Hello,

We build robot cells that load grinding and milling machines, and we need a sealed pneumatic parallel gripper with two jaws. Open grippers seize on our coolant and grinding dust. We would take 800 a year and hope to pay no more than 900 euros each.

Each jaw must travel 12 mm, both moving together about the centre. At 6 bar we need 472 N per jaw opening and 447 N closing, because we grip from inside and outside. The heaviest workpiece is 4.6 kg, held still by friction of 0.1 with a safety factor of two. Each finger face must also take 2,000 N up or down, standing still. Jaws may roll 0.2° each way at most.

The supply is 3 to 8 bar. We need IP65, halls from 5 to 40 °C, and four million cycles between greasings. Some machines also supply sealing air, up to 0.5 bar, through an M5 fitting.

Space is tight: at most 140 mm long closed and 165 mm open, 75 mm deep and 85 mm high, not counting fingers, hoses and their fittings. The robot allows 2 kg.

It must fit what we already have:
- Wrist plates with four screws on 82 x 45 mm, either M6 from the gripper side or M8 from the plate side, and two 12 mm centring sleeves on one diagonal.
- Side brackets with two M8 screws from the front, 82 mm apart and 30 mm above the mounting face, with 12 mm sleeves.
- Fingers with two M6 screws 18 mm apart, one above the other, and 12 mm sleeves.
- G1/8 hoses on the front, or air through the wrist plate by two holes 80 mm apart, 6 mm behind the middle.
- Type 8 T-slot cylinder switches, up to 5 mm high, to signal both ends of travel.

Please let us know what you would propose.

Regards,
Purchasing, machine-loading cells

The designer's answer:

**What the forces and the dirt ask for**

Holding 4.6 kg needs 4.6 × 9.81 × 2 / (2 × 0.1) = 451 N per jaw. That is close to the 447 N closing rating, so I aim a little above it. The force must remain when the grease is old; I size with friction of 0.17, and allow 50 N of seal drag at the piston and 10 N at each jaw.

The worst static case is 2,000 N on a finger face with the jaw fully out. The worst dirt case is a jaw drawing coolant and grit back in on every stroke.

**One piston, two jaws**

| Choice | Option | Result |
|---|---|---|
| Drive | A piston behind each jaw | 12 mm stroke and some 8 mm of piston a side make it about 166 mm long closed; the limit is 140 |
| | Bell cranks | Pivots and slotted joints each add play |
| | **Wedge with hooks** | One sliding pair per jaw; keeps the jaws together |
| Flank angle to piston axis | 20° | Stroke 33 mm, so at least 15 mm taller: 92 against 85 |
| | 45° | About 299 N opening: too weak |
| | **34°** | Stroke 12 / tan 34° = 17.8 mm |
| Cylinder | Round, 50 mm | Needs the front face about 3.7 mm further out to keep the same wall behind the switch slots, and a pin against turning |
| | Round, 42.5 mm | Clears the slots, but gives only about 342 N |
| | **Oval, 56 x 42.5 mm** | 1,992 mm², and cannot turn |
| Jaw exit | Through long slots in the top | Sliding covers to seal |
| | Round bars | Easy to seal, but they roll |
| | **Rounded square bars through the ends** | One closed ring seals each |

**Force through the wedge**

At 6 bar the piston pushes up with 1,992 × 0.6 = 1,195 N. The 12 mm rod takes 113 mm² from the other side, which leaves 1,128 N down. Friction of 0.17 is an angle of 9.65°, so:

- Opening: (1,195 − 50) / 2 × (1 / tan 43.65° − 0.17) − 10 = 493 N per jaw.
- Closing: the same working from 1,128 N gives 463 N.

The wedge has to pull as well as push, so each side is a T-shaped hook, 18 mm wide and 6 mm thick on an 8 mm web, in an oblique T-slot in the jaw. At full opening the pulling flank bears on roughly 104 mm². At 8 bar it carries about 1,040 N, or 10 MPa. Flank play is 0.01 mm a side, which calls for hard, ground and paired steel.

If one jaw meets the work first, the wedge is pushed sideways with about 1,145 × 1.05 = 1.2 kN at 6 bar. Two wings in upright slots and a bush on the rod share this load.

**A guide that stays free and tight**

The jaws are 33 mm square with R11 corners, which leaves flats 11 mm wide. Play of 0.02 mm across a flat allows 0.02 / 11 = 0.10° of roll. Milling alone won't hold that, so the anodised tunnel is lapped to 33.01 to 33.03 mm and ground jaws are graded to leave 0.018 to 0.020 mm.

Screws must not clamp this tunnel. The M6 heads seat 42 mm above the base, below the jaws' side flats. The side screws' heads seat 42 mm deep, behind the flat of the guide's floor. Both counterbores leave only 0.83 mm of wall to the guide.

**Getting the height down**

The rod's bush and seal sit partly in a boss under the cylinder roof. The piston is dished to take the boss, and its hub sinks into the base cover. The guide's roof rises 2.5 mm as a ridge into the top cover; otherwise it would be under 1 mm thick, and now it is 3.5 mm. The piston stops on the base cover when closed and on the cylinder roof when open.

**Air, switches and breathing**

The right G1/8 port opens and the left one closes. Each continues as a gallery, with a riser to the cylinder and a cross drilling to the plate port. Both cylinder inlets lie outside the piston seal's track. Set screws shut the plate ports until they are needed.

The jaws displace 985 mm² × 12 × 2 = 24 cm³ each stroke. A sintered breather passes this air, so the jaws don't suck coolant past their seals. The M5 sealing-air port is beside it.

There is no cable inside. Two magnets in the piston face two T-slots. Switches enter from below through a notch in the base cover, and their leads leave toward the wrist. The oval bore leaves 2.45 mm behind the slots along the seal's track.

**Pieces at 800 a year**

The price aim rules out a casting tool for the housing: guide, cylinder, ports and every mounting face would still need machining. It also favours one jaw and one jaw seal for both sides, and stock seals wherever they fit.

| Piece | Material | Process and what it asks |
|---|---|---|
| Housing | aluminium 6061-T6 | Milled from bar, hard anodised, lapped; guide open at both ends |
| Top cover | stainless steel 304 | Laser cut, milled, passivated |
| Base cover | aluminium 6061-T6 | Milled from flat bar, anodised |
| Jaws (2) | 16MnCr5 | Milled, case-hardened, ground |
| Wedge with rod | 16MnCr5 | Milled and turned, case-hardened, ground; relief beside the rod's shoulder |
| Piston | aluminium 6061-T6 | Milled, hard anodised |
| Jaw seals (2) | NBR | Compression moulded; parting lines off the lips |
| Top gasket | NBR | Cut from sheet by a steel-rule die |

Bought parts are the PTFE-lined rod bush, X-ring, O-rings, magnets, breather, dowels, balls, plugs and screws.

**Building and opening it**

1. Plug the drillings; fit the rod seal and bush.
2. Slide in the jaws. Move both aside to fit each jaw seal, then leave them 18.5 mm out.
3. Push the wedge straight down. Its hooks enter the jaws' funnels, land on the pulling flanks and draw the jaws home.
4. Fit the piston and its screw from below, then the base cover.
5. Fit dowels, gasket, top cover, breather and port seals.

For service, the top cover comes off with four screws and exposes the wedge. Each jaw stores grease in a cross bore that feeds its flank.

**Against the brief**

- Stroke 12 mm per jaw: met.
- 472 and 447 N: to be tested without sealing air; closing is missed with sealing air at 0.5 bar. The sums give 493 and 463 N on the jaw axis, but leave out the friction of jaws that tilt in the guide. The wedge tilts them by pushing off their axis, and long fingers add to it. The sums also take 6 bar at the gripper: about 0.2 bar lost in opening the check valve named below would use up the 16 N to spare in closing. Sealing air at 0.5 bar pushes each jaw out with 985 × 0.05 = 49 N, which leaves 463 − 49 = 414 N to close. This miss stays open: the piston needs about 125 mm² more area, so an oval some 3 mm longer with the risers moved clear of it, or the buyer must agree to 33 / 82 = 0.4 bar more with sealing air, which I have still to ask.
- 4.6 kg: to be tested. On the jaw axis 463 N would hold 4.7 kg, but fingers that reach past the top cover grip at least 23 mm above that axis. When the grease is old, the extra guide friction can use up the 12 N to spare. Against sealing air at 0.5 bar, 414 N would hold only 4.2 kg. Closing gains about 82 N per bar, so this workpiece then needs 49 / 82 = 0.6 bar more.
- 2,000 N per jaw: to be tested. With the jaw out, the guide's flat sees about 55 MPa at its outer edge. The 3.5 mm roof under an upward load is the weak place.
- Roll 0.2°: met when new, 0.10° at 20 °C and about 0.15° at 40 °C; wear is to be tested.
- 3 to 8 bar: to be tested. At 3 bar a jaw still closes with about 216 N, or 167 N against sealing air at 0.5 bar; housings need a leak test at 8 bar. The heaviest workpiece slips below 4.6 × 9.81 / (2 × 0.1) = 226 N, so a pressure switch comes in the box, for the cell's supply ahead of its valve. Through the cell's controller it keeps the robot from lifting this workpiece under 6 bar, or 6.6 bar with sealing air, plus the opening pressure of the check valve named below, or under more if the 4.6 kg test asks for it.
- IP65, sealing air, and four million cycles between greasings: to be tested. For sealing air a headless G1/8 plug from the box replaces the breather, which would let the air out and whose corner can come within 3.5 mm of the M5 port's axis.
- 5 to 40 °C: to be tested. I estimate that M6 screws at full torque close the guide by up to 0.016 mm; cooling to 5 °C takes another 0.006. The tightest jaws would then drag, and be free only from about 15 °C. The mounting instructions therefore limit the M6 screws to half torque, with threadlocker: 0.018 − 0.008 − 0.006 leaves 0.004 at 5 °C. At 5 N·m each screw still clamps with about 5 / (0.2 × 0.006) = 4,200 N. The other mountings should stay free; test all three at 5 °C.
- Size: met, 126 mm closed, 150 open, 65.7 deep over the breather and 77 high.
- 2 kg: met by the gripper alone, at about 1.8 kg; to be weighed again with the check valve named below.
- Plates, brackets, fingers and hoses: met, with upright screws on 82 x 45 mm, side screws 82 mm apart and 30 mm up, finger screws 18 mm apart, 12 mm sleeve seats for all three, G1/8 ports on the front, and plate ports 80 mm apart and 6 mm behind the middle. With air through the plate, two more G1/8 plugs must shut the front ports. The upright and side screw holes cross, so M6 screws from above and side screws can't be used together.
- Switches: the slots fit; signal strength is to be tested.
- 900 euros: not costed; quotes for 800 a year are needed before release. Bar stock, shared jaws and seals, and stock bought parts serve it; the check valve and pressure switch in the box count toward it.

The wedge does not lock itself and there is no spring, so a loss of air loses the grip unless the air is trapped. A double piloted check valve therefore comes in the box. It goes into the two hoses, or the two air lines to the wrist plate, close to the gripper, and holds the air on either side of the piston. A hand vent on each side lets this air out before service. The valve's weight comes off the 0.2 kg left. How long the trapped air holds the heaviest workpiece is to be tested. Like the hoses, the valve, the pressure switch and the G1/8 plugs are not in the model.

design.py (build123d, millimetres) builds the pieces and their assembly, and ends with product, the parts list, where each made piece names the folder of its shop programs. Its other words: bodies: what moves as one, the first standing still; joins: how the copies of a body hold; joints: a tree, each at 0 in the pose drawn; stops: copies that meet at the end of a range; couples: gears, screws, belts and cables; order: each copy with the way it comes from, and how far; show: about six seconds of the product at work; stands: false if it is held, hung or bolted down; mounted: what a wall, door or bench holds; carries: the load of its use; yearly: how many are made in a year; spec: the ratings, loads, sizes and flows of such a product; aside: pushed off its place meanwhile; drives: what moves each axis; tools: tool points with their payload; tolerances: datums, sizes and fits that matter, by piece.

FILE: design.py
"""Sealed pneumatic parallel gripper, size 50: an oval piston lifts a wedge, whose two hooks drive the jaws."""

from math import cos, radians, sin, sqrt, tan

from build123d import *


# Threads: major diameter, pitch, tap drill
M3, M5, M6, M8 = (3, 0.5, 2.5), (5, 0.8, 4.2), (6, 1, 5), (8, 1.25, 6.8)
G1_8 = (9.728, 0.907, 8.8)  # ISO 228 G1/8
M5_CLEAR, M6_CLEAR = 5.5, 6.6  # ISO 273
DRILL_POINT = 140
RUN_OUT = 3  # pitches of drilled hole past a blind thread
LEAD_IN = 0.5
EDGE_BREAK = 0.3
SEAL_RAMP = 30  # angle of a lead-in that a seal passes

# Motion
JAW_STROKE = 12
WEDGE_ANGLE = 34  # flanks to the piston's axis
WEDGE_RATIO = tan(radians(WEDGE_ANGLE))
PISTON_STROKE = round(JAW_STROKE / WEDGE_RATIO, 2)

# Housing, outside
BODY_L, BODY_W, BODY_H = 125, 60, 77
CROWN_R, CORNER_R, TOP_CHAMFER = 200, 1.5, 0.5
STEM_L, STEM_H = 100.5, 32

# Mounting: M6 screws from above or M8 from below, or M8 screws from the front
MOUNT_PITCH = (82, 45)
MOUNT_CBORE_D = 10.5
MOUNT_BORE_D, MOUNT_SEAT_Z = 10.3, 42  # ISO 4762 M6 heads seat below the jaws' side flats, so that they don't clamp the guide
MOUNT_THREAD = 13
CROSS_Z, CROSS_CBORE_D = 30, 13.5
CROSS_D, CROSS_CBORE = 8.5, 20
CROSS_BORE_D, CROSS_SEAT = 13.3, 42  # ISO 4762 M8 heads pass under the guide and seat behind the flat of its floor, so that they don't clamp it
SLEEVE_D, SLEEVE_SEAT = 12, 2.6
LUG_R, LUG_FILLET = 9, 3.2  # the mounting face runs on round each sleeve seat, into the base cover's recess

# T-slots for type 8 cylinder switches: a switch up to 5 high rides in the undercut, and enters it from below through the base cover's notch
SLOT_PITCH, SLOT_W, SLOT_TOP, SLOT_LIP, SLOT_DEPTH = 10, 5.4, 42.5, 0.9, 5
SLOT_INNER_W, SLOT_RELIEF = 6.5, 1.3  # the undercut, and the narrow groove behind the switch

# Air ports and drillings
PORT_PITCH, PORT_Z = 63, 15
PORT_THREAD = 8
DRILLING_Y = 6
DRILLING_THREAD = 7
GALLERY_D, GALLERY_END_Y = 3.5, 8
BASE_PORT_PITCH, BASE_PORT_THREAD, BASE_PORT_DEPTH = 80, 6.4, 17
PORT_RING, PORT_SEAT_D, PORT_SEAT = (5.5, 1.5), 8.3, 1.2  # O-rings, tight in their seats, seal the base ports on a flat adapter
RISER_D, BALL_D, BALL_SEAT_D, BALL_SEAT = 2.5, 3, 2.95, 2.6  # a ball, pressed onto a step, shuts each riser
INLET_D, INLET_H, INLET_X = 16, 1.5, 24.5  # windows from the risers into the cylinder, both beyond the seal's track
ROOF_POCKET_D, ROOF_POCKET_X = 16.6, 19.2  # the closing air comes in through the roof
VENT_X = 5.5  # breather to the right of the middle, sealing-air port to the left
VENT_THREAD, VENT_DEPTH, PURGE_THREAD, PURGE_DEPTH = 7.5, 9.2, 6.4, 10.2  # the threads are blind; the drills open into the front wing slot
PLUG_SUNK = 0.2  # the plugs are set screws, driven with sealant into the run-out of a blind thread
DRILLING_PLUG_SUNK = 3.2

# Jaws
JAW_Z, JAW_FACE_X = 54, 63
JAW_W, JAW_R, JAW_CHAMFER = 33, 11, 0.7
JAW_L = 62.5
FINGER_PITCH = 18
FINGER_THREAD = 13
GREASE_D, GREASE_X, GREASE_WAY_D = 13, 34, 3  # store, its distance from the finger face, passage to the hook
FUNNEL_L, FUNNEL_DEPTH, FUNNEL_R = 8, 4, 2.7  # the T-slot's wide mouth, which takes the hook straight from above
GUIDE_PLAY = 0.02  # a side, as milled; anodised and lapped, the guide takes a jaw graded to 0.018 to 0.02 of play in all
GUIDE_BAND, JAW_BAND = 0.015, 0.005  # plus or minus, on each flat of the finish-milled guide and of the ground jaw
SLIDE_RA = 0.4  # microns, on guide and jaw
MOUTH_GAP, MOUTH_CHAMFER = 0.8, 0.7

# Jaw seals
JAW_GROOVE_X, JAW_GROOVE_W, JAW_GROOVE_DEPTH = 56, 4, 3
JAW_SEAL_W, JAW_SEAL_L = 3.8, 5.2  # body, and over the wiper
JAW_SEAL_SECTION = [(0, 0), (-0.3, 0.6), (0.3, 2.4), (-0.2, JAW_SEAL_L), (0.6, JAW_SEAL_L), (MOUTH_GAP, JAW_SEAL_W), (2.8, JAW_SEAL_W),
                    (3.2, 0.6), (3, 0), (2.1, 0), (1.8, 1.4), (1.2, 1.4), (0.9, 0)]  # out from the jaw, along it

# Top cover
COVER_L, COVER_T, COVER_GAP, SEAM_CHAMFER = 108, 5.5, 0.2, 0.2
COVER_Z = BODY_H - COVER_T
COVER_SCREW_PITCH = (45, 45)
COVER_CBORE_D, COVER_CBORE = 10.5, 4.3
COVER_SCREW_L, COVER_THREAD = 12, 13
DOWEL_D, DOWEL_L, DOWEL_PROUD = 3, 8, 3
DOWEL_SLIP_D, DOWEL_ROOM = 3.05, 0.8  # the dowels stand in H7 holes, shut in by the cover
DOWELS = [(32, -24), (-32, 24)]
WINDOW, WINDOW_R, WELL_Z = (57, 20), 5.5, 37.2  # the wedge's well
WING_SLOT_L, WING_SLOT_R = 45.8, 4.2  # across the well, for the wedge's wings
RIDGE_H, RIDGE_RIM, RIDGE_R, RIDGE_GAP = 2.5, 5.2, 5.5, 0.1  # the guide's roof and the well's rim rise into the cover
RIDGE_Z = COVER_Z + RIDGE_H
COVER_POCKET_DEPTH = RIDGE_H + RIDGE_GAP
GASKET_T, GASKET_W = 1.5, 3
GASKET_LIP, GASKET_GROOVE_W, GASKET_GROOVE_DEPTH, GASKET_GROOVE_R = 0.4, 4.6, 1.1, 2
GASKET_INSIDE = GASKET_LIP + (GASKET_GROOVE_W - GASKET_W) / 2

# Base cover
BASE_L, BASE_GAP, BASE_Z, BASE_SUNK = 68, 0.2, 4, 0.2
BASE_T = BASE_Z - BASE_SUNK
NOTCH_W, NOTCH_DEPTH, NOTCH_R = 22.5, SLOT_DEPTH + BASE_GAP, 4
BASE_SCREW_PITCH, BASE_SCREW_L, BASE_THREAD = (44, 45), 12, 10
SPIGOT_H, SPIGOT_PLAY = 4, 0.05
BASE_CORD, BASE_GROOVE_W, BASE_GROOVE_DEPTH, BASE_GROOVE_Z = 1.5, 2, 1.15, 1.9
BASE_POCKET_D, BASE_POCKET_DEPTH, BASE_POCKET_MOUTH = 29, 6, 2.5  # room for the piston's hub

# Cylinder and piston
BORE_L, BORE_W = 56, 42.5  # an oval with about the area of a round bore of 50
BORE_STEP, BORE_STEP_Z = 0.5, 9.1  # wider mouth, so that the piston seal clears the lower inlet
PISTON_Z = BASE_Z + SPIGOT_H
PISTON_H, PISTON_PLAY = 7.5, 0.15
ROOF_Z = PISTON_Z + PISTON_H + PISTON_STROKE
PISTON_CORD, PISTON_GROOVE_W, PISTON_GROOVE_DEPTH, PISTON_GROOVE_Z = 2.62, 3.2, 2.25, 4.3
CHANNEL_W, CHANNEL_DEPTH, CHANNEL_X = 8, 1, 18  # lets air behind the piston at its stops
BOSS_D, BOSS_H = 19, 6.3  # holds the rod's bush and seal under the roof
HUB_D, HUB_H = 27, 5.6
DISH_D, DISH_DEPTH, PILOT_DEPTH, PISTON_HOLE_D = 20, 6.6, 1.5, 6.2
MAGNET_D, MAGNET_H, MAGNET_Y, GLUE_GAP = 6, 3, -14.5, 0.2  # both are bonded north pole up, so that their fields add at the switches
PISTON_SCREW_L, SCREW_RING, SCREW_SEAT_D, SCREW_SEAT = 16, (6, 1), 8.5, 0.75  # an O-ring under the rod's end seals the screw

# Wedge and rod; flanks are measured square to themselves from the middle of the head's underside
ROD_D, ROD_L, ROD_PLAY, ROD_THREAD, ROD_LEAD_IN = 12, 30.4, 0.03, 13, 0.4
BUSH_D, BUSH_L, BUSH_TIGHT, ROD_HOLE_D = 14, 6, 0.04, 12.2  # H7 seat of an ISO 3547 wrapped bush; below it the rod clears the housing
ROD_CORD, ROD_GROOVE_D, ROD_GROOVE_W, ROD_GROOVE_Z = 1.8, 15, 2.3, 29.1
RELIEF_D, RELIEF_W = 11.5, 1.2
ROD_END_Z = PISTON_Z + PISTON_H - DISH_DEPTH - PILOT_DEPTH
WEDGE_Z = ROD_END_Z + ROD_L
WEDGE_L, WEDGE_H, HOOK_W, WEB_W, ROOT_R = 50, 18, 18, 8, 0.5
CORE_FLANK, PULL_FLANK, PUSH_FLANK = 11.5, 17.5, 23.5
FLARE_AT, FLARE_ANGLE = 10.2, 20  # lead-in at the foot of the pulling flank
FLANK_PLAY, HOOK_ROOM = 0.01, 0.5  # a side; hooks and slots are ground and paired
WING_W, WING_H, WING_SPAN, WING_EDGE = 10, 12.4, 38.4, 1  # wings and bush bear the side load when one jaw meets the work first
WING_PLAY = 0.05  # a side, as milled; the slots are not lapped, and their hard coat takes 0.02 of it

# Bought parts
LOW_HEAD = (10, 4, 4, 3)  # DIN 7984 M6: head diameter and height, socket size and depth
SUNK_HEAD = {M5: (11.2, 3.1, 3, 2.2), M6: (13.44, 3.72, 4, 2.6)}  # ISO 10642, likewise
SUNK_BELOW = 0.1
COUNTERSINK_D = {thread: head[0] + 2 * SUNK_BELOW for thread, head in SUNK_HEAD.items()}
BREATHER_AF, BREATHER_H, BREATHER_DISC_D, BREATHER_PROUD = 13, 5.2, 12.4, 0.5
BREATHER_THREAD, BREATHER_BORE, BREATHER_DISC_T = 6, 6, 2.5


def grid(pitch):
    """The four corners of a centred hole pattern."""
    return [(sx * pitch[0] / 2, sy * pitch[1] / 2) for sx, sy in ((-1, -1), (1, -1), (1, 1), (-1, 1))]


def ramp(radial):
    """Length of a seal's lead-in."""
    return radial / tan(radians(SEAL_RAMP))


def flank_point(out, down):
    """(x, z) on the wedge's right hook: so far out square to the flanks, and so far down along them."""
    a = radians(WEDGE_ANGLE)
    return out * cos(a) + down * sin(a), out * sin(a) - down * cos(a)


def flank_plane(origin=(0, 0, 0)):
    """Z square to the right hook's flanks, X down along them."""
    (nx, nz), (tx, tz) = flank_point(1, 0), flank_point(0, 1)
    return Plane(origin, x_dir=(tx, 0, tz), z_dir=(nx, 0, nz))


SLEEVE_SEATS = grid(MOUNT_PITCH)[::2]
INLET_Z = {1: PISTON_Z + CHANNEL_DEPTH - INLET_H, -1: ROOF_Z}  # the right port opens, the left one closes
RISER_TOP = {1: PORT_Z, -1: ROOF_Z + INLET_H / 2}
BALL_Z = BASE_Z + BALL_SEAT - sqrt(BALL_D**2 - RISER_D**2) / 2
JAW_FLANKS = flank_plane((-JAW_FACE_X, 0, WEDGE_Z - JAW_Z))
GREASE_AT = JAW_FLANKS.to_local_coords(Vector(-GREASE_X, 0, 0))
UP, DOWN, FRONT, REAR = (0, 0, 1), (0, 0, -1), (0, -1, 0), (0, 1, 0)


def facing(normal, *points):
    """Places on a face whose outward normal is given."""
    return [Plane(point, z_dir=normal).location for point in points]


def crown_drop(y):
    """How far an end face falls back at y."""
    return CROWN_R - sqrt(CROWN_R**2 - y**2)


def body_outline():
    x, y = BODY_L / 2 - crown_drop(BODY_W / 2), BODY_W / 2
    with BuildSketch() as outline:
        with BuildLine():
            for side in (1, -1):
                ThreePointArc((side * x, -side * y), (side * BODY_L / 2, 0), (side * x, side * y))
                Line((side * x, side * y), (-side * x, side * y))
        make_face()
        fillet(outline.vertices(), CORNER_R)
    return outline.sketch


def recess_outline(grow=0):
    """The base cover's recess, which runs out at the front and the rear."""
    with BuildSketch() as outline:
        Rectangle(BASE_L + 2 * (BASE_GAP + grow), 1.5 * BODY_W)
        with Locations(*SLEEVE_SEATS):
            Circle(LUG_R - grow, mode=Mode.SUBTRACT)
        fillet(outline.vertices().filter_by(lambda v: abs(v.Y) < 0.7 * BODY_W and abs(v.X) > BASE_L / 2 + grow), LUG_FILLET + grow)
    return outline.sketch


def base_outline():
    with BuildSketch() as outline:
        add(recess_outline(-BASE_GAP))
        Rectangle(STEM_L, BODY_W, mode=Mode.INTERSECT)
        with Locations((0, -BODY_W / 2)):
            RectangleRounded(NOTCH_W, 2 * NOTCH_DEPTH, NOTCH_R, mode=Mode.SUBTRACT)
        front, *_, rear = outline.vertices().group_by(Axis.Y)
        chamfer(front + rear, EDGE_BREAK)
    return outline.sketch


def jaw_outline(grow=0):
    with BuildSketch() as outline:
        RectangleRounded(JAW_W + 2 * grow, JAW_W + 2 * grow, JAW_R + grow)
    return outline.sketch


def bore_outline(grow=0):
    with BuildSketch() as outline:
        SlotOverall(BORE_L + 2 * grow, BORE_W + 2 * grow)
    return outline.sketch


def well_outline(grow=0):
    with BuildSketch() as outline:
        RectangleRounded(WINDOW[0] + 2 * grow, WINDOW[1] + 2 * grow, WINDOW_R + grow)
    return outline.sketch


def wing_slot_outline(grow=0):
    with BuildSketch() as outline:
        RectangleRounded(WING_W + 2 * (WING_PLAY + grow), WING_SLOT_L + 2 * grow, WING_SLOT_R + grow)
    return outline.sketch


def window_outline(grow=0):
    with BuildSketch() as outline:
        add(well_outline(grow))
        add(wing_slot_outline(grow))
    return outline.sketch


def seat_outline(side, grow=0):
    """Where the top cover bears, behind the ridge (1) or before it (-1)."""
    with BuildSketch() as outline:
        with Locations((0, side * (WINDOW[1] / 2 + RIDGE_RIM + BODY_W / 4))):
            RectangleRounded(COVER_L + 2 * (COVER_GAP + grow), BODY_W / 2 + 2 * grow, RIDGE_R + grow)
        RectangleRounded(WING_W + 2 * (RIDGE_RIM - grow), WING_SLOT_L + 2 * (RIDGE_RIM - grow), RIDGE_R - grow, mode=Mode.SUBTRACT)
        fillet(outline.vertices().sort_by_distance((0, 0, 0))[:2], RIDGE_R + grow)
    return outline.sketch


def wing_outline(stock=0):
    """The wings from the front, with a lead-in at their lower edges."""
    with BuildSketch() as outline:
        Rectangle(WING_W + 2 * stock, WING_H, align=(Align.CENTER, Align.MIN))
        chamfer(outline.vertices().group_by(Axis.Y)[0], WING_EDGE + stock)
        fillet(outline.vertices().group_by(Axis.Y)[-1], WING_EDGE + stock)
    return outline.sketch


def section_plane(path):
    """Across a level ring at its start: X outward, Y up."""
    outward = (path % 0).cross(Vector(UP))
    outward *= 1 if outward.dot(path @ 0) > 0 else -1
    return Plane(path @ 0, x_dir=outward, z_dir=outward.cross(Vector(UP)))


def turned(*profile):
    """A solid of revolution about Z from (r, z) corners."""
    with BuildPart() as solid:
        with BuildSketch(Plane.XZ):
            with BuildLine():
                Polyline(*profile, close=True)
            make_face()
        revolve(axis=Axis.Z)
    return solid.part


def point_length(d):
    return d / 2 / tan(radians(DRILL_POINT / 2))


def drilled(d, depth, mouth=0, flat=False):
    """The room of a hole that runs down from z = 0, with a chamfered mouth and the drill's point or a flat floor."""
    top = [(d / 2 + mouth, 0), (d / 2, -mouth)] if mouth else [(d / 2, 0)]
    return turned((0, 0), *top, (d / 2, -depth), (0, -depth - (0 if flat else point_length(d))))


def tap_drill_depth(thread, length):
    return length + RUN_OUT * thread[1]


def tapped(thread, length, depth=None, mouth=EDGE_BREAK):
    """The room of a tapped hole: the thread at its major diameter, then the tap drill's run-out."""
    d, _, core = thread
    depth = depth or tap_drill_depth(thread, length)
    top = [(d / 2 + mouth, 0), (d / 2, -mouth)] if mouth else [(d / 2, 0)]
    return turned((0, 0), *top, (d / 2, -length), (core / 2, -length), (core / 2, -depth), (0, -depth - point_length(core)))


def make_housing():
    front = -BODY_W / 2
    with BuildPart() as housing:
        # Arms with crowned ends, on the stem
        extrude(Plane.XY.offset(STEM_H) * body_outline(), BODY_H - STEM_H)
        chamfer(housing.edges().group_by(Axis.Z)[-1], TOP_CHAMFER)
        with BuildSketch() as stem:
            Rectangle(STEM_L, BODY_W)
            chamfer(stem.vertices(), EDGE_BREAK)
        extrude(amount=STEM_H)

        # Jaw guide, with a chamfered mouth and a seal groove at each end
        for side in (1, -1):
            end = Plane((0, 0, JAW_Z), x_dir=(0, 1, 0), z_dir=(side, 0, 0))
            extrude(end.offset(JAW_GROOVE_X) * jaw_outline(MOUTH_GAP), BODY_L / 2, mode=Mode.SUBTRACT)
            rim = [e for e in housing.edges(Select.LAST) if min(side * v.X for v in e.vertices()) > JAW_GROOVE_X + JAW_GROOVE_W]
            chamfer(rim, MOUTH_CHAMFER)
            extrude(end.offset(JAW_GROOVE_X) * jaw_outline(JAW_GROOVE_DEPTH), JAW_GROOVE_W, mode=Mode.SUBTRACT)
            extrude(end.offset(JAW_GROOVE_X) * jaw_outline(GUIDE_PLAY + EDGE_BREAK), -LEAD_IN, taper=45, mode=Mode.SUBTRACT)
        extrude(end * jaw_outline(GUIDE_PLAY), BODY_L / 2, both=True, mode=Mode.SUBTRACT)

        # Seats of the two covers; the top one lies on both sides of the ridge over the guide
        with BuildSketch(Plane.XY.offset(RIDGE_Z)):
            Rectangle(COVER_L + 2 * COVER_GAP, 2 * BODY_W)
        extrude(amount=COVER_T, mode=Mode.SUBTRACT)
        for side in (1, -1):
            extrude(Plane.XY.offset(COVER_Z) * seat_outline(side), RIDGE_H, mode=Mode.SUBTRACT)
        extrude(recess_outline(), BASE_Z, mode=Mode.SUBTRACT)

        # The wedge's well, and the wing slots with their lead-in
        extrude(Plane.XY.offset(WELL_Z) * window_outline(), RIDGE_Z - WELL_Z, mode=Mode.SUBTRACT)
        extrude(Plane.XY.offset(RIDGE_Z) * wing_slot_outline(LEAD_IN), -2 * LEAD_IN, taper=45, mode=Mode.SUBTRACT)

        # Cylinder, with its wider mouth and two lead-ins
        extrude(Plane.XY.offset(BASE_Z) * bore_outline(), ROOF_Z - BASE_Z, mode=Mode.SUBTRACT)
        extrude(Plane.XY.offset(BASE_Z) * bore_outline(BORE_STEP), BORE_STEP_Z - BASE_Z, mode=Mode.SUBTRACT)
        extrude(Plane.XY.offset(BORE_STEP_Z) * bore_outline(BORE_STEP), ramp(BORE_STEP), taper=SEAL_RAMP, mode=Mode.SUBTRACT)
        extrude(Plane.XY.offset(BASE_Z) * bore_outline(BORE_STEP + LEAD_IN), ramp(LEAD_IN), taper=SEAL_RAMP, mode=Mode.SUBTRACT)
        with Locations(*facing(DOWN, (-ROOF_POCKET_X, 0, ROOF_Z))):
            add(drilled(ROOF_POCKET_D, INLET_H, flat=True), mode=Mode.SUBTRACT)

        # Boss with the rod's hole, the bush's seat and the seal groove
        guide_z = ROOF_Z - BOSS_H
        with BuildSketch(Plane.XY.offset(guide_z)):
            Circle(BOSS_D / 2)
        extrude(amount=BOSS_H)
        with Locations((0, 0, WELL_Z)):
            Hole(ROD_HOLE_D / 2, WELL_Z - guide_z)
            add(drilled(BUSH_D, BUSH_L, LEAD_IN, flat=True), mode=Mode.SUBTRACT)
        with Locations((0, 0, ROD_GROOVE_Z)):
            Cylinder(ROD_GROOVE_D / 2, ROD_GROOVE_W, mode=Mode.SUBTRACT)

        # Mounting holes, across and upright
        cross = [(side * MOUNT_PITCH[0] / 2, CROSS_Z) for side in (1, -1)]
        with Locations(*facing(FRONT, *[(x, front, z) for x, z in cross])):
            CounterBoreHole(CROSS_D / 2, CROSS_CBORE_D / 2, CROSS_CBORE, BODY_W)
            Hole(CROSS_BORE_D / 2, CROSS_SEAT)
        with Locations(*[(x, y, COVER_Z) for x, y in grid(MOUNT_PITCH)]):
            Hole(M8[2] / 2, COVER_Z)
            add(drilled(MOUNT_BORE_D, COVER_Z - MOUNT_SEAT_Z, SEAM_CHAMFER, flat=True), mode=Mode.SUBTRACT)
        with Locations(*facing(DOWN, *[(x, y, 0) for x, y in grid(MOUNT_PITCH)])):
            add(drilled(M8[0], MOUNT_THREAD, EDGE_BREAK, flat=True), mode=Mode.SUBTRACT)
        with Locations(*facing(DOWN, *[(x, y, 0) for x, y in SLEEVE_SEATS]), *facing(REAR, *[(x, -front, z) for x, z in cross])):
            add(drilled(SLEEVE_D, SLEEVE_SEAT, EDGE_BREAK, flat=True), mode=Mode.SUBTRACT)

        # Switch slots
        for width, start, depth in ((SLOT_W, 0, SLOT_DEPTH + SLOT_RELIEF), (SLOT_INNER_W, SLOT_LIP, SLOT_DEPTH)):
            with BuildSketch(Plane.XZ.offset(BODY_W / 2 - start)):
                with GridLocations(SLOT_PITCH, 0, 2, 1):
                    SlotCenterToCenter(2 * SLOT_TOP - SLOT_W, width, rotation=90)
            extrude(amount=start - depth, mode=Mode.SUBTRACT)

        # Each side port feeds a gallery; a riser and an inlet lead on to the bore, a cross drilling to the base port
        for side in (1, -1):
            x = side * PORT_PITCH / 2
            with Locations(*facing(FRONT, (x, front, PORT_Z))):
                add(tapped(G1_8, PORT_THREAD, mouth=0), mode=Mode.SUBTRACT)
                add(drilled(GALLERY_D, GALLERY_END_Y - front), mode=Mode.SUBTRACT)
            with Locations(*facing(DOWN, (x, 0, BASE_Z))):
                add(drilled(RISER_D, RISER_TOP[side] - BASE_Z), mode=Mode.SUBTRACT)
                add(drilled(BALL_SEAT_D, BALL_SEAT, SEAM_CHAMFER, flat=True), mode=Mode.SUBTRACT)
            with BuildSketch(Plane.XY.offset(INLET_Z[side])):
                with Locations((side * (ROOF_POCKET_X + INLET_X) / 2, 0)):
                    SlotCenterToCenter(INLET_X - ROOF_POCKET_X, INLET_D)
            extrude(amount=INLET_H, mode=Mode.SUBTRACT)
            with Locations(*facing(DOWN, (side * BASE_PORT_PITCH / 2, DRILLING_Y, 0))):
                add(tapped(M5, PORT_SEAT + BASE_PORT_THREAD, BASE_PORT_DEPTH, mouth=0), mode=Mode.SUBTRACT)
                add(drilled(PORT_SEAT_D, PORT_SEAT, flat=True), mode=Mode.SUBTRACT)
            with Locations(*facing((side, 0, 0), (side * STEM_L / 2, DRILLING_Y, PORT_Z))):
                add(tapped(M3, DRILLING_THREAD, (STEM_L - PORT_PITCH) / 2), mode=Mode.SUBTRACT)

        # Breather and sealing-air port
        for x, thread, length, depth in ((VENT_X, G1_8, VENT_THREAD, VENT_DEPTH), (-VENT_X, M5, PURGE_THREAD, PURGE_DEPTH)):
            with Locations(*facing(FRONT, (x, front, JAW_Z))):
                add(tapped(thread, length, depth, mouth=0), mode=Mode.SUBTRACT)

        # Screws and dowels of the covers
        with Locations(*[(x, y, COVER_Z) for x, y in grid(COVER_SCREW_PITCH)]):
            add(tapped(M6, COVER_THREAD), mode=Mode.SUBTRACT)
        with Locations(*[(x, y, COVER_Z) for x, y in DOWELS]):
            add(drilled(DOWEL_D, DOWEL_L - DOWEL_PROUD + DOWEL_ROOM, EDGE_BREAK), mode=Mode.SUBTRACT)
        with Locations(*facing(DOWN, *[(x, y, BASE_Z) for x, y in grid(BASE_SCREW_PITCH)])):
            add(tapped(M5, BASE_THREAD), mode=Mode.SUBTRACT)
    return housing.part


def make_top_cover():
    with BuildPart() as cover:
        with BuildSketch():
            Rectangle(COVER_L, BODY_W)
        extrude(amount=COVER_T)
        chamfer(cover.edges().filter_by(Axis.X).group_by(Axis.Z)[-1], TOP_CHAMFER)
        chamfer(cover.edges().filter_by(Axis.Y).group_by(Axis.Z)[-1], SEAM_CHAMFER)
        chamfer(cover.edges().group_by(Axis.Z)[0], SEAM_CHAMFER)
        with Locations((0, 0, COVER_T)):
            with Locations(*grid(MOUNT_PITCH)):
                Hole(MOUNT_CBORE_D / 2)
            with Locations(*grid(COVER_SCREW_PITCH)):
                CounterBoreHole(M6_CLEAR / 2, COVER_CBORE_D / 2, COVER_CBORE)

        # Room for the housing's ridge, gasket groove and dowel holes
        with BuildSketch():
            Rectangle(BODY_L, BODY_W)
            for side in (1, -1):
                add(seat_outline(side, -COVER_GAP), mode=Mode.SUBTRACT)
        extrude(amount=COVER_POCKET_DEPTH, mode=Mode.SUBTRACT)
        with BuildSketch(Plane.XY.offset(COVER_POCKET_DEPTH)) as groove:
            add(window_outline(GASKET_LIP + GASKET_GROOVE_W))
            add(window_outline(GASKET_LIP), mode=Mode.SUBTRACT)
            fillet(groove.vertices().sort_by_distance((0, 0, 0))[:4], GASKET_GROOVE_R)
        extrude(amount=GASKET_GROOVE_DEPTH, mode=Mode.SUBTRACT)
        with Locations(*facing(DOWN, *[(x, y, 0) for x, y in DOWELS])):
            add(drilled(DOWEL_SLIP_D, DOWEL_PROUD + DOWEL_ROOM, EDGE_BREAK), mode=Mode.SUBTRACT)
    return cover.part


def make_base_cover():
    """The origin lies in the face that bears on the housing."""
    with BuildPart() as cover:
        extrude(base_outline(), BASE_T, dir=DOWN)
        chamfer(cover.edges().group_by(Axis.Z)[-1], SEAM_CHAMFER)

        # Spigot with its O-ring groove
        extrude(bore_outline(BORE_STEP - SPIGOT_PLAY), SPIGOT_H)
        chamfer(cover.edges().group_by(Axis.Z)[-1], EDGE_BREAK)
        with BuildSketch(Plane.XY.offset(BASE_GROOVE_Z)):
            add(bore_outline(BORE_STEP))
            add(bore_outline(BORE_STEP - BASE_GROOVE_DEPTH), mode=Mode.SUBTRACT)
        extrude(amount=BASE_GROOVE_W / 2, both=True, mode=Mode.SUBTRACT)
        with Locations((0, 0, SPIGOT_H)):
            add(drilled(BASE_POCKET_D, BASE_POCKET_DEPTH, BASE_POCKET_MOUTH, flat=True), mode=Mode.SUBTRACT)
        with Locations(*facing(DOWN, *[(x, y, -BASE_T) for x, y in grid(BASE_SCREW_PITCH)])):
            CounterSinkHole(M5_CLEAR / 2, COUNTERSINK_D[M5] / 2, BASE_T, counter_sink_angle=90)
    return cover.part


def make_jaw():
    """The origin is the middle of the finger face; the jaw lies toward -X."""
    with BuildPart() as jaw:
        # Only the finger end passes the seal, and it has a ramp for the lips
        shoulder = Plane.YZ.offset(-ramp(JAW_CHAMFER)) * jaw_outline()
        extrude(shoulder, ramp(JAW_CHAMFER) - JAW_L)
        extrude(shoulder, ramp(JAW_CHAMFER), taper=SEAL_RAMP)
        chamfer(jaw.edges().group_by(Axis.X)[0], JAW_CHAMFER)

        # Finger threads, each under a sleeve seat
        for z in (FINGER_PITCH / 2, -FINGER_PITCH / 2):
            with Locations(*facing((1, 0, 0), (0, 0, z))):
                add(drilled(SLEEVE_D, SLEEVE_SEAT, EDGE_BREAK, flat=True), mode=Mode.SUBTRACT)
            with Locations(*facing((1, 0, 0), (-SLEEVE_SEAT, 0, z))):
                add(tapped(M6, FINGER_THREAD - SLEEVE_SEAT), mode=Mode.SUBTRACT)

        # Sloping inner end with the T-slot for the wedge's hook
        # The slot's corners are square, as the T-slot cutter leaves them
        for width, start, end in ((2 * JAW_W, -JAW_W, CORE_FLANK + HOOK_ROOM),
                                  (WEB_W + 2 * HOOK_ROOM, CORE_FLANK, PULL_FLANK),
                                  (HOOK_W + 2 * HOOK_ROOM, PULL_FLANK - FLANK_PLAY, PUSH_FLANK + FLANK_PLAY)):
            with BuildSketch(JAW_FLANKS.offset(start)):
                Rectangle(2 * JAW_L, width)
            extrude(amount=end - start, mode=Mode.SUBTRACT)

        # Funnel over the slot, which also blunts its upper edges
        with BuildSketch(Plane.YZ.offset(-JAW_L)):
            with Locations((0, JAW_W / 2)):
                RectangleRounded(HOOK_W + 2 * HOOK_ROOM, 2 * FUNNEL_DEPTH, FUNNEL_R)
        extrude(amount=FUNNEL_L, mode=Mode.SUBTRACT)

        # Grease store, and its passage to the pushing flank
        with Locations(*facing(REAR, (-GREASE_X, 0, 0))):
            Hole(GREASE_D / 2)
        with BuildSketch(JAW_FLANKS.offset(PUSH_FLANK)):
            with Locations((GREASE_AT.X, 0)):
                Circle(GREASE_WAY_D / 2)
        extrude(amount=GREASE_AT.Z - PUSH_FLANK, mode=Mode.SUBTRACT)
    return jaw.part


def wedge_corners(stock=0):
    """The right half of the head, from its underside over the hook's upright tip to its top."""
    reach = (PUSH_FLANK + stock) / cos(radians(WEDGE_ANGLE))
    return [(WEDGE_L / 2, 0), (WEDGE_L / 2, (reach - WEDGE_L / 2) / WEDGE_RATIO), (reach - WEDGE_H * WEDGE_RATIO, WEDGE_H)]


def hook_groove():
    """The room of the groove in the front of the right hook. It runs out above and below the head."""
    foot, top = FLARE_AT + WEB_W / 2, -WEDGE_H
    corners = [(CORE_FLANK, top), (CORE_FLANK, foot), (PULL_FLANK + (foot - FLARE_AT) * tan(radians(FLARE_ANGLE)), foot), (PULL_FLANK, FLARE_AT), (PULL_FLANK, top)]
    with BuildPart() as groove:
        with BuildSketch(Plane.XZ.offset(WEB_W / 2)):
            Polygon(*[flank_point(*corner) for corner in corners], align=None)
        extrude(amount=HOOK_W / 2)
        fillet(groove.edges().group_by(Axis.Y)[-1], ROOT_R)
    return groove.part


def front_wing():
    """One wing with its rounded root, on a pad that sinks into the head's core."""
    root = Plane.XZ.offset(HOOK_W / 2)
    with BuildPart() as wing:
        with BuildSketch(root):
            offset(wing_outline(), 1.2 * ROOT_R, kind=Kind.INTERSECTION)
        extrude(amount=-ROOT_R)
        extrude(root * wing_outline(), (WING_SPAN - HOOK_W) / 2)
        fillet(wing.faces().filter_by(Plane.XZ).sort_by(Axis.Y)[1].inner_wires().edges(), ROOT_R)
        chamfer(wing.edges().group_by(Axis.Y)[0], LEAD_IN)
        split(bisect_by=Plane.XY)
    return wing.part


def make_wedge():
    """The origin is the middle of the head's underside"""
    rod_r = (ROD_D - ROD_PLAY) / 2
    with BuildPart() as wedge:
        with BuildSketch(Plane.XZ):
            Polygon((0, 0), *wedge_corners(), (0, WEDGE_H), align=None)
        extrude(amount=HOOK_W / 2, both=True)

        # A groove in each side leaves the hook standing on its web; it flares at the tip, whose sides are chamfered
        groove = add(hook_groove(), mode=Mode.SUBTRACT)
        mirror(groove, about=Plane.XZ, mode=Mode.SUBTRACT)
        chamfer(wedge.edges().filter_by(Axis.X).group_by(Axis.Z)[0].group_by(Axis.X)[-1], LEAD_IN)
        mirror(about=Plane.YZ)

        # Wings, which pass between the jaws into the housing's slots
        wing = add(front_wing())
        mirror(wing, about=Plane.XZ)

        # Rod, with a grinding relief, a lead-in for bush and seal, and the piston screw's thread
        add(turned((0, 0), (RELIEF_D / 2, 0), (RELIEF_D / 2, -RELIEF_W / 2), (rod_r, -RELIEF_W),
                   (rod_r, ramp(ROD_LEAD_IN) - ROD_L), (rod_r - ROD_LEAD_IN, -ROD_L), (0, -ROD_L)))
        with Locations(*facing(DOWN, (0, 0, -ROD_L))):
            add(tapped(M6, ROD_THREAD, mouth=0), mode=Mode.SUBTRACT)
    return wedge.part


def make_piston():
    """The origin is the middle of the rim's underside. The oval keeps it from turning"""
    with BuildPart() as piston:
        extrude(bore_outline(-PISTON_PLAY), PISTON_H)
        chamfer(piston.edges().filter_by(Plane.XY), EDGE_BREAK)
        with BuildSketch(Plane.XY.offset(PISTON_GROOVE_Z)):
            add(bore_outline())
            add(bore_outline(-PISTON_GROOVE_DEPTH), mode=Mode.SUBTRACT)
        extrude(amount=PISTON_GROOVE_W / 2, both=True, mode=Mode.SUBTRACT)

        # Hub with the screw's countersink, dish for the boss, pilot for the rod and seat for the O-ring
        with BuildSketch():
            Circle(HUB_D / 2)
        extrude(amount=-HUB_H)
        chamfer(piston.edges().group_by(Axis.Z)[0], EDGE_BREAK)
        with Locations(*facing(DOWN, (0, 0, -HUB_H))):
            CounterSinkHole(PISTON_HOLE_D / 2, COUNTERSINK_D[M6] / 2, counter_sink_angle=90)
        with Locations((0, 0, PISTON_H)):
            Hole(DISH_D / 2, DISH_DEPTH)
        with Locations((0, 0, PISTON_H - DISH_DEPTH)):
            add(drilled(ROD_D, PILOT_DEPTH, EDGE_BREAK, flat=True), mode=Mode.SUBTRACT)
            Hole(SCREW_SEAT_D / 2, PILOT_DEPTH + SCREW_SEAT)

        # Air channels, from the rim below and from the dish above, and a magnet pocket behind each switch slot
        with BuildSketch():
            with GridLocations(BORE_L, 0, 2, 1):
                SlotCenterToCenter(BORE_L - 2 * CHANNEL_X, CHANNEL_W)
        with BuildSketch(Plane.XY.offset(PISTON_H - CHANNEL_DEPTH)):
            SlotCenterToCenter(2 * CHANNEL_X, CHANNEL_W)
        extrude(amount=CHANNEL_DEPTH, mode=Mode.SUBTRACT)
        with Locations((0, MAGNET_Y, PISTON_H)):
            with GridLocations(SLOT_PITCH, 0, 2, 1):
                add(drilled(MAGNET_D + GLUE_GAP, MAGNET_H + EDGE_BREAK, EDGE_BREAK, flat=True), mode=Mode.SUBTRACT)
    return piston.part


def make_jaw_seal():
    """The axis is Z, with the wiper on top."""
    path = jaw_outline().wire()
    with BuildPart() as seal:
        with BuildSketch(section_plane(path)):
            with BuildLine():
                Polyline(*JAW_SEAL_SECTION, close=True)
            make_face()
        sweep(path=path)
    return seal.part


def make_top_gasket():
    with BuildPart() as gasket:
        with BuildSketch():
            add(window_outline(GASKET_INSIDE + GASKET_W))
            add(window_outline(GASKET_INSIDE), mode=Mode.SUBTRACT)
        extrude(amount=GASKET_T)
    return gasket.part


def make_piston_seal():
    """An X-ring as it lies in the oval groove."""
    path = bore_outline(PISTON_CORD / 2 - PISTON_GROOVE_DEPTH).wire()
    lobe = 0.4 * PISTON_CORD
    with BuildPart() as seal:
        with BuildSketch(section_plane(path)):
            Rectangle(2 * lobe, 2 * lobe)
            with GridLocations(PISTON_CORD - lobe, PISTON_CORD - lobe, 2, 2):
                Circle(lobe / 2)
        sweep(path=path)
    return seal.part


def make_base_seal():
    """An O-ring as it lies in the oval groove."""
    path = bore_outline(BORE_STEP - BASE_GROOVE_DEPTH + BASE_CORD / 2).wire()
    with BuildPart() as seal:
        with BuildSketch(section_plane(path)):
            Circle(BASE_CORD / 2)
        sweep(path=path)
    return seal.part


def o_ring(bore, cord):
    with BuildPart() as seal:
        Torus((bore + cord) / 2, cord / 2)
    return seal.part


def make_rod_seal():
    return o_ring(ROD_D, ROD_CORD)


def make_screw_seal():
    return o_ring(*SCREW_RING)


def make_port_seal():
    return o_ring(*PORT_RING)


def socket_screw(head, d, length, socket, socket_depth):
    """A screw from its head's (r, z) corners, the top one first; the shank points down."""
    top, tip = head[0][1], d / 10
    with BuildPart() as screw:
        add(turned((0, top), *head, (d / 2, tip - length), (d / 2 - tip, -length), (0, -length)))
        with BuildSketch(Plane.XY.offset(top)):
            RegularPolygon(socket / 2, 6, major_radius=False, rotation=30)
        extrude(amount=-socket_depth, mode=Mode.SUBTRACT)
    return screw.part


def sunk_screw(thread, length):
    d, h, socket, depth = SUNK_HEAD[thread]
    return socket_screw([(d / 2, 0), (thread[0] / 2, -h)], thread[0], length, socket, depth)


def set_screw(d):
    """ISO 4026, as long as it is thick."""
    return socket_screw([(0.4 * d, 0), (d / 2, -d / 10)], d, d, d / 2, 0.4 * d)


def make_cover_screw():
    d, h, socket, depth = LOW_HEAD
    return socket_screw([(d / 2 - EDGE_BREAK, h), (d / 2, h - EDGE_BREAK), (d / 2, 0), (M6[0] / 2, 0)], M6[0], COVER_SCREW_L, socket, depth)


def make_piston_screw():
    return sunk_screw(M6, PISTON_SCREW_L)


def make_base_screw():
    return sunk_screw(M5, BASE_SCREW_L)


def make_port_plug():
    return set_screw(M5[0])


def make_drilling_plug():
    return set_screw(M3[0])


def make_riser_ball():
    with BuildPart() as ball:
        Sphere(BALL_D / 2)
    return ball.part


def plain_pin(d, length, tip):
    with BuildPart() as pin:
        with BuildSketch():
            Circle(d / 2)
        extrude(amount=length)
        chamfer(pin.edges().filter_by(GeomType.CIRCLE), tip)
    return pin.part


def make_dowel():
    return plain_pin(DOWEL_D, DOWEL_L, DOWEL_D / 10)


def make_rod_bush():
    with BuildPart() as bush:
        with BuildSketch():
            Circle((BUSH_D + BUSH_TIGHT) / 2)
            Circle(ROD_D / 2, mode=Mode.SUBTRACT)
        extrude(amount=BUSH_L)
        chamfer(bush.edges().filter_by(GeomType.CIRCLE), EDGE_BREAK)
    return bush.part


def make_magnet():
    return plain_pin(MAGNET_D, MAGNET_H, 0.2)


def make_breather():
    """The origin lies in the face that bears on the housing."""
    flat_r, corner_r, thread_r = BREATHER_AF / 2, BREATHER_AF / 2 + 2 * LEAD_IN + EDGE_BREAK, G1_8[0] / 2
    with BuildPart() as body:
        with BuildSketch():
            RegularPolygon(flat_r, 6, major_radius=False)
        extrude(amount=BREATHER_H)
        add(turned((0, 0), (flat_r + EDGE_BREAK, 0), (corner_r, LEAD_IN), (corner_r, BREATHER_H - LEAD_IN),
                   (flat_r + EDGE_BREAK, BREATHER_H), (0, BREATHER_H)), mode=Mode.INTERSECT)
        add(turned((0, 0), (thread_r, 0), (thread_r, LEAD_IN - BREATHER_THREAD), (thread_r - LEAD_IN, -BREATHER_THREAD), (0, -BREATHER_THREAD)))
        with Locations((0, 0, BREATHER_H)):
            CounterBoreHole(BREATHER_BORE / 2, BREATHER_DISC_D / 2, BREATHER_DISC_T - BREATHER_PROUD)
    return body.part


def make_breather_disc():
    with BuildPart() as disc:
        with BuildSketch():
            Circle(BREATHER_DISC_D / 2)
        extrude(amount=BREATHER_DISC_T)
        fillet(disc.edges().group_by(Axis.Z)[-1], BREATHER_PROUD)
    return disc.part

if __name__ == "__main__":
    jaw, jaw_seal, magnet, dowel = make_jaw(), make_jaw_seal(), make_magnet(), make_dowel()
    cover_screw, base_screw, port_plug, drilling_plug = make_cover_screw(), make_base_screw(), make_port_plug(), make_drilling_plug()
    riser_ball, port_seal = make_riser_ball(), make_port_seal()
    to_front, to_base = (90, 0, 0), (180, 0, 0)
    seal_x = JAW_GROOVE_X + JAW_GROOVE_W - JAW_SEAL_W
    assembly = Compound(children=[
        Location((0, 0, 0)) * make_housing(),  # Housing-1
        Location((0, 0, COVER_Z)) * make_top_cover(),  # Top cover-1
        Location((0, 0, RIDGE_Z)) * make_top_gasket(),  # Top gasket-1
        Location((0, 0, BASE_Z)) * make_base_cover(),  # Base cover-1
        Location((0, 0, BASE_Z + BASE_GROOVE_Z)) * make_base_seal(),  # Base seal-1
        Location((JAW_FACE_X, 0, JAW_Z)) * jaw,  # Jaw-1
        Location((-JAW_FACE_X, 0, JAW_Z), (0, 0, 180)) * jaw,  # Jaw-2
        *[Location((side * seal_x, 0, JAW_Z), (0, side * 90, 0)) * jaw_seal for side in (1, -1)],  # Jaw seal
        Location((0, 0, WEDGE_Z)) * make_wedge(),  # Wedge-1
        Location((0, 0, WELL_Z - BUSH_L)) * make_rod_bush(),  # Rod bush-1
        Location((0, 0, ROD_GROOVE_Z)) * make_rod_seal(),  # Rod seal-1
        Location((0, 0, PISTON_Z)) * make_piston(),  # Piston-1
        Location((0, 0, PISTON_Z + PISTON_GROOVE_Z)) * make_piston_seal(),  # Piston seal-1
        Location((0, 0, ROD_END_Z - SCREW_SEAT / 2)) * make_screw_seal(),  # Screw seal-1
        Location((0, 0, PISTON_Z - HUB_H + SUNK_BELOW), to_base) * make_piston_screw(),  # Piston screw-1
        *[Location((side * SLOT_PITCH / 2, MAGNET_Y, PISTON_Z + PISTON_H - MAGNET_H - EDGE_BREAK)) * magnet for side in (1, -1)],  # Magnet
        *[Location((x, y, BODY_H - COVER_CBORE), (0, 0, 30)) * cover_screw for x, y in grid(COVER_SCREW_PITCH)],  # Cover screw
        *[Location((x, y, COVER_Z + DOWEL_PROUD - DOWEL_L)) * dowel for x, y in DOWELS],  # Dowel
        *[Location((x, y, BASE_SUNK + SUNK_BELOW), to_base) * base_screw for x, y in grid(BASE_SCREW_PITCH)],  # Base screw
        *[Location((side * BASE_PORT_PITCH / 2, DRILLING_Y, PORT_SEAT + PLUG_SUNK), to_base) * port_plug for side in (1, -1)],  # Port plug
        Location((-VENT_X, PLUG_SUNK - BODY_W / 2, JAW_Z), (90, 0, 30)) * port_plug,  # Port plug-3
        *[Location((side * BASE_PORT_PITCH / 2, DRILLING_Y, PORT_RING[1] / 2)) * port_seal for side in (1, -1)],  # Port seal
        *[Location((side * PORT_PITCH / 2, 0, BALL_Z)) * riser_ball for side in (1, -1)],  # Riser ball
        *[Location((side * (STEM_L / 2 - DRILLING_PLUG_SUNK), DRILLING_Y, PORT_Z), (0, side * 90, 0)) * drilling_plug for side in (1, -1)],  # Drilling plug
        Location((VENT_X, -BODY_W / 2, JAW_Z), to_front) * make_breather(),  # Breather-1
        Location((VENT_X, BREATHER_DISC_T - BREATHER_PROUD - BREATHER_H - BODY_W / 2, JAW_Z), to_front) * make_breather_disc(),  # Breather disc-1
    ])


def copies(name, count):
    return [f"{name}-{n}" for n in range(1, count + 1)]


def male(thread, length):
    return [{"male": True, "d": thread[0], "pitch": thread[1], "from": [0, 0, 0], "to": [0, 0, -length]}]


def flats(x, z, width, band):
    """The four flats of a jaw or its guide, each held to a band."""
    return [{"at": [x, dy * width / 2, z + dz * width / 2], "place": band, "ra": SLIDE_RA} for dy, dz in ((0, -1), (0, 1), (-1, 0), (1, 0))]


def wing_slot_walls():
    """The walls that guide the wings, held like the flats of the jaw guide."""
    return [{"at": [x, y, WEDGE_Z + WING_H / 2], "place": GUIDE_BAND} for x, y in grid((WING_W + 2 * WING_PLAY, JAW_W + 2 * WING_EDGE))]


WORKING_BAR, MOST_BAR = 6, 8
THRUST, PEAK_THRUST = (round(bore_outline().area * bar / 10) for bar in (WORKING_BAR, MOST_BAR))
OPENING_SECONDS = 0.09
JAWS_ASIDE = 9  # lays one seal groove bare
JAWS_OUT = 18.5  # the funnels then lie under the hooks, with 1.5 to spare each way

product = {
    "name": "Sealed pneumatic parallel gripper, size 50",
    "yearly": 800,
    "pieces": {
        "Housing": {"folder": "housing", "material": "aluminium 6061-T6", "finish": "anodised aluminium"},
        "Top cover": {"folder": "top_cover", "material": "stainless steel 304", "finish": "stainless steel"},
        "Base cover": {"folder": "base_cover", "material": "aluminium 6061-T6", "finish": "anodised aluminium"},
        "Jaw": {"folder": "jaw", "material": "case-hardening steel 16MnCr5", "finish": "blackened steel"},
        "Wedge": {"folder": "wedge", "material": "case-hardening steel 16MnCr5", "finish": "steel"},
        "Piston": {"folder": "piston", "material": "aluminium 6061-T6", "finish": "anodised aluminium"},
        "Jaw seal": {"folder": "jaw_seal", "material": "rubber NBR", "finish": "black rubber"},
        "Top gasket": {"folder": "top_gasket", "material": "rubber NBR", "finish": "black rubber"},
        "Piston seal": {"bought": "X-ring 45.69 x 2.62 NBR 70", "material": "rubber NBR", "finish": "black rubber"},
        "Base seal": {"bought": "O-ring 49 x 1.5 NBR 70", "material": "rubber NBR", "finish": "black rubber"},
        "Rod seal": {"bought": f"ORING {ROD_D}x{ROD_CORD}", "material": "rubber NBR"},
        "Screw seal": {"bought": "ORING {}x{}".format(*SCREW_RING), "material": "rubber NBR"},
        "Port seal": {"bought": "ORING {}x{}".format(*PORT_RING), "material": "rubber NBR"},
        "Rod bush": {"bought": f"ISO 3547 wrapped plain bush {ROD_D} x {BUSH_D} x {BUSH_L}, PTFE-lined bronze", "material": "bronze", "finish": "bronze"},
        "Piston screw": {"bought": f"ISO10642 M6x{PISTON_SCREW_L}", "finish": "zinc steel"},
        "Cover screw": {"bought": f"DIN 7984 M6x{COVER_SCREW_L} low head socket screw A2", "material": "stainless steel 304", "finish": "stainless steel", "threads": male(M6, COVER_SCREW_L)},
        "Base screw": {"bought": f"ISO10642 M5x{BASE_SCREW_L}", "finish": "stainless steel"},
        "Port plug": {"bought": "ISO4026 M5x5", "finish": "stainless steel"},
        "Drilling plug": {"bought": "ISO4026 M3x3", "finish": "stainless steel"},
        "Dowel": {"bought": f"ISO2338 {DOWEL_D}x{DOWEL_L}"},
        "Riser ball": {"bought": f"BALL {BALL_D}", "finish": "stainless steel"},
        "Magnet": {"bought": f"MAGNET {MAGNET_D}x{MAGNET_H}"},
        "Breather": {"bought": "flat sintered breather filter G1/8", "material": "stainless steel 303", "finish": "stainless steel", "threads": male(G1_8, BREATHER_THREAD)},
        "Breather disc": {"bought": "flat sintered breather filter G1/8", "material": "sintered stainless steel", "finish": "steel"},
    },
    "bodies": {
        "housing": ["Housing-1"],
        "piston": ["Piston-1", "Wedge-1", "Piston seal-1", "Piston screw-1", "Screw seal-1", *copies("Magnet", 2)],
        "right jaw": ["Jaw-1"],
        "left jaw": ["Jaw-2"],
    },
    # Piston, cover and base screws are put in with threadlocker, plugs, balls and breather with anaerobic sealant
    "joins": [
        *[[name, "Piston-1", "glue"] for name in copies("Magnet", 2)],
        *[[name, "Housing-1", "press"] for name in ("Rod bush-1", *copies("Riser ball", 2), *copies("Port seal", 2))],
    ],
    "joints": [
        {"name": "piston", "type": "slide", "on": "housing", "moves": "piston", "at": [0, 0, WELL_Z - BUSH_L / 2], "axis": [0, 0, 1], "range": [0, PISTON_STROKE]},
        {"name": "right jaw", "type": "slide", "on": "housing", "moves": "right jaw", "at": [STEM_L / 2, 0, JAW_Z], "axis": [1, 0, 0], "range": [0, JAW_STROKE]},
        {"name": "left jaw", "type": "slide", "on": "housing", "moves": "left jaw", "at": [-STEM_L / 2, 0, JAW_Z], "axis": [-1, 0, 0], "range": [0, JAW_STROKE]},
    ],
    "couples": [
        {"follows": "right jaw", "drive": "piston", "ratio": WEDGE_RATIO, "between": ["Jaw-1", "Wedge-1"]},
        {"follows": "left jaw", "drive": "piston", "ratio": WEDGE_RATIO, "between": ["Jaw-2", "Wedge-1"]},
    ],
    "stops": [
        {"joint": "piston", "at": 0, "between": ["Piston-1", "Base cover-1"]},
        {"joint": "piston", "at": PISTON_STROKE, "between": ["Piston-1", "Housing-1"]},
    ],
    # Supply: air at 3 to 8 bar from the cell's 5/2 valve; the right G1/8 port opens, the left one closes; sealing air to 0.5 bar at the M5 port.
    # There are no electrics: 24 V switches for the two slots, and the stop circuit, belong to the cell.
    # Flanks and guides run in PTFE grease; the seals drag 50 N at the piston and 10 N at each jaw.
    # With friction of 0.17, when greasing is due, a jaw still opens with 493 N and closes with 463 N, against ratings of 472 and 447.
    "drives": [{"joint": "piston", "by": ["Housing-1", "Piston-1"], "rated": THRUST, "peak": PEAK_THRUST, "speed": round(PISTON_STROKE / OPENING_SECONDS), "brake": False}],
    # Each jaw carries half of a 4.6 kg workpiece
    "tools": [{"on": "Jaw-1", "at": [JAW_FACE_X, 0, JAW_Z], "payload_kg": 2.3}, {"on": "Jaw-2", "at": [-JAW_FACE_X, 0, JAW_Z], "payload_kg": 2.3}],
    "order": [
        {"put": ["Housing-1"]},
        {"put": [*copies("Riser ball", 2), "Port plug-1", "Port plug-2"], "from": DOWN, "travel": 15},
        {"put": ["Drilling plug-1"], "from": [1, 0, 0], "travel": 25},
        {"put": ["Drilling plug-2"], "from": [-1, 0, 0], "travel": 25},
        {"put": ["Port plug-3"], "from": FRONT, "travel": 15},
        {"put": ["Rod seal-1"], "from": DOWN, "travel": 40},
        {"put": ["Rod bush-1"], "from": UP, "travel": 50},
        # The jaws go into the bare guide; both are slid to one end while the seal is fitted at the other
        {"put": ["Jaw-1"], "from": [1, 0, 0], "travel": 70},
        {"put": ["Jaw-2"], "from": [-1, 0, 0], "travel": 70},
        *[{"put": [seal], "from": [side, 0, 0], "travel": 15, "aside": {name: [-side * JAWS_ASIDE, 0, 0] for name in copies("Jaw", 2)}}
          for seal, side in zip(copies("Jaw seal", 2), (1, -1))],
        # The jaws are pushed out, and their seals keep them there. One straight push on the wedge enters wings, rod and hooks in turn;
        # the hooks land on the pulling flanks, and draw both jaws home as the wedge sinks on.
        {"put": ["Wedge-1"], "from": UP, "travel": 75, "aside": {"Jaw-1": [JAWS_OUT, 0, 0], "Jaw-2": [-JAWS_OUT, 0, 0]}},
        {"group": "piston", "steps": [
            {"put": ["Piston-1"]},
            {"put": [*copies("Magnet", 2), "Screw seal-1"], "from": UP, "travel": 15},
            {"put": ["Piston seal-1"], "from": UP, "travel": 15}]},
        {"put": ["@piston"], "from": DOWN, "travel": 30},
        {"put": ["Piston screw-1"], "from": DOWN, "travel": 30},
        {"group": "base", "steps": [{"put": ["Base cover-1"]}, {"put": ["Base seal-1"], "from": UP, "travel": 10}]},
        {"put": ["@base"], "from": DOWN, "travel": 20},
        {"put": copies("Base screw", 4), "from": DOWN, "travel": 20},
        {"put": copies("Dowel", 2), "from": UP, "travel": 20},
        # Grease keeps the gasket in its groove while the cover goes on
        {"group": "top", "steps": [{"put": ["Top cover-1"]}, {"put": ["Top gasket-1"], "from": DOWN, "travel": 10}]},
        {"put": ["@top"], "from": UP, "travel": 20},
        {"put": copies("Cover screw", 4), "from": UP, "travel": 25},
        {"put": ["Breather-1", "Breather disc-1"], "from": FRONT, "travel": 15},
        {"put": copies("Port seal", 2), "from": DOWN, "travel": 10},
    ],
    "show": [
        {"move": {"piston": PISTON_STROKE}, "seconds": 1.5},  # open
        {"move": {"piston": PISTON_STROKE / 4}, "seconds": 1.2},  # grip
        {"move": {"piston": PISTON_STROKE / 4}, "seconds": 0.6},  # hold
        {"move": {"piston": PISTON_STROKE}, "seconds": 1.2},  # release
        {"move": {"piston": 0}, "seconds": 1.5},  # close
    ],
    # Each guide's four flats are finished in one pass, and each jaw's are ground in one holding; the bands count from the section's own middle.
    # After anodising the guides are lapped to the low end of their band, 33.01 to 33.03, so that a graded jaw has 0.018 to 0.02 of play.
    "tolerances": {
        "Housing": {"general": "ISO 2768-mK", "features": [*[flat for side in (1, -1) for flat in flats(side * STEM_L / 2, JAW_Z, JAW_W + 2 * GUIDE_PLAY, GUIDE_BAND)], *wing_slot_walls()]},
        "Jaw": {"general": "ISO 2768-mK", "features": flats(-FINGER_THREAD, 0, JAW_W, JAW_BAND)},
    },
    "stands": False,
    "mounted": ["Housing-1"],  # bolted to a robot's wrist
    "carries": [{"on": [name], "newtons": 2000} for name in copies("Jaw", 2)],
    "spec": {
        "size": [2 * JAW_FACE_X, None, BODY_H],
        "grams": 1766,
        "ip": 65,
        "mates": [["Housing-1", "G1/8"], ["Housing-1", "M5"], ["Housing-1", "M8"], ["Jaw-1", "M6"], ["Jaw-2", "M6"]],
        "work": [{"drive": "piston", "by": "fluid", "out": name, "travel": JAW_STROKE, "newtons": 472, "rated": THRUST} for name in ("right jaw", "left jaw")],
        "loads": [{"in": "Housing-1", "bar": MOST_BAR}, *[{"on": "Jaw-1", "newtons": 2000, "way": way, "at": [JAW_FACE_X, 0, JAW_Z]} for way in (DOWN, UP)]],
        # Each port fills and empties its own side of the piston; the two sides never connect
        "flows": [
            {"of": "air", "bar": MOST_BAR, "in": [PORT_PITCH / 2, 1 - BODY_W / 2, PORT_Z], "out": [BASE_POCKET_D / 2 + LEAD_IN, 0, PISTON_Z - LEAD_IN], "bore": 2},
            {"of": "air", "bar": MOST_BAR, "in": [-PORT_PITCH / 2, 1 - BODY_W / 2, PORT_Z], "out": [-BORE_L / 3, 0, ROOF_Z - BOSS_H], "bore": 2},
        ],
    },
}
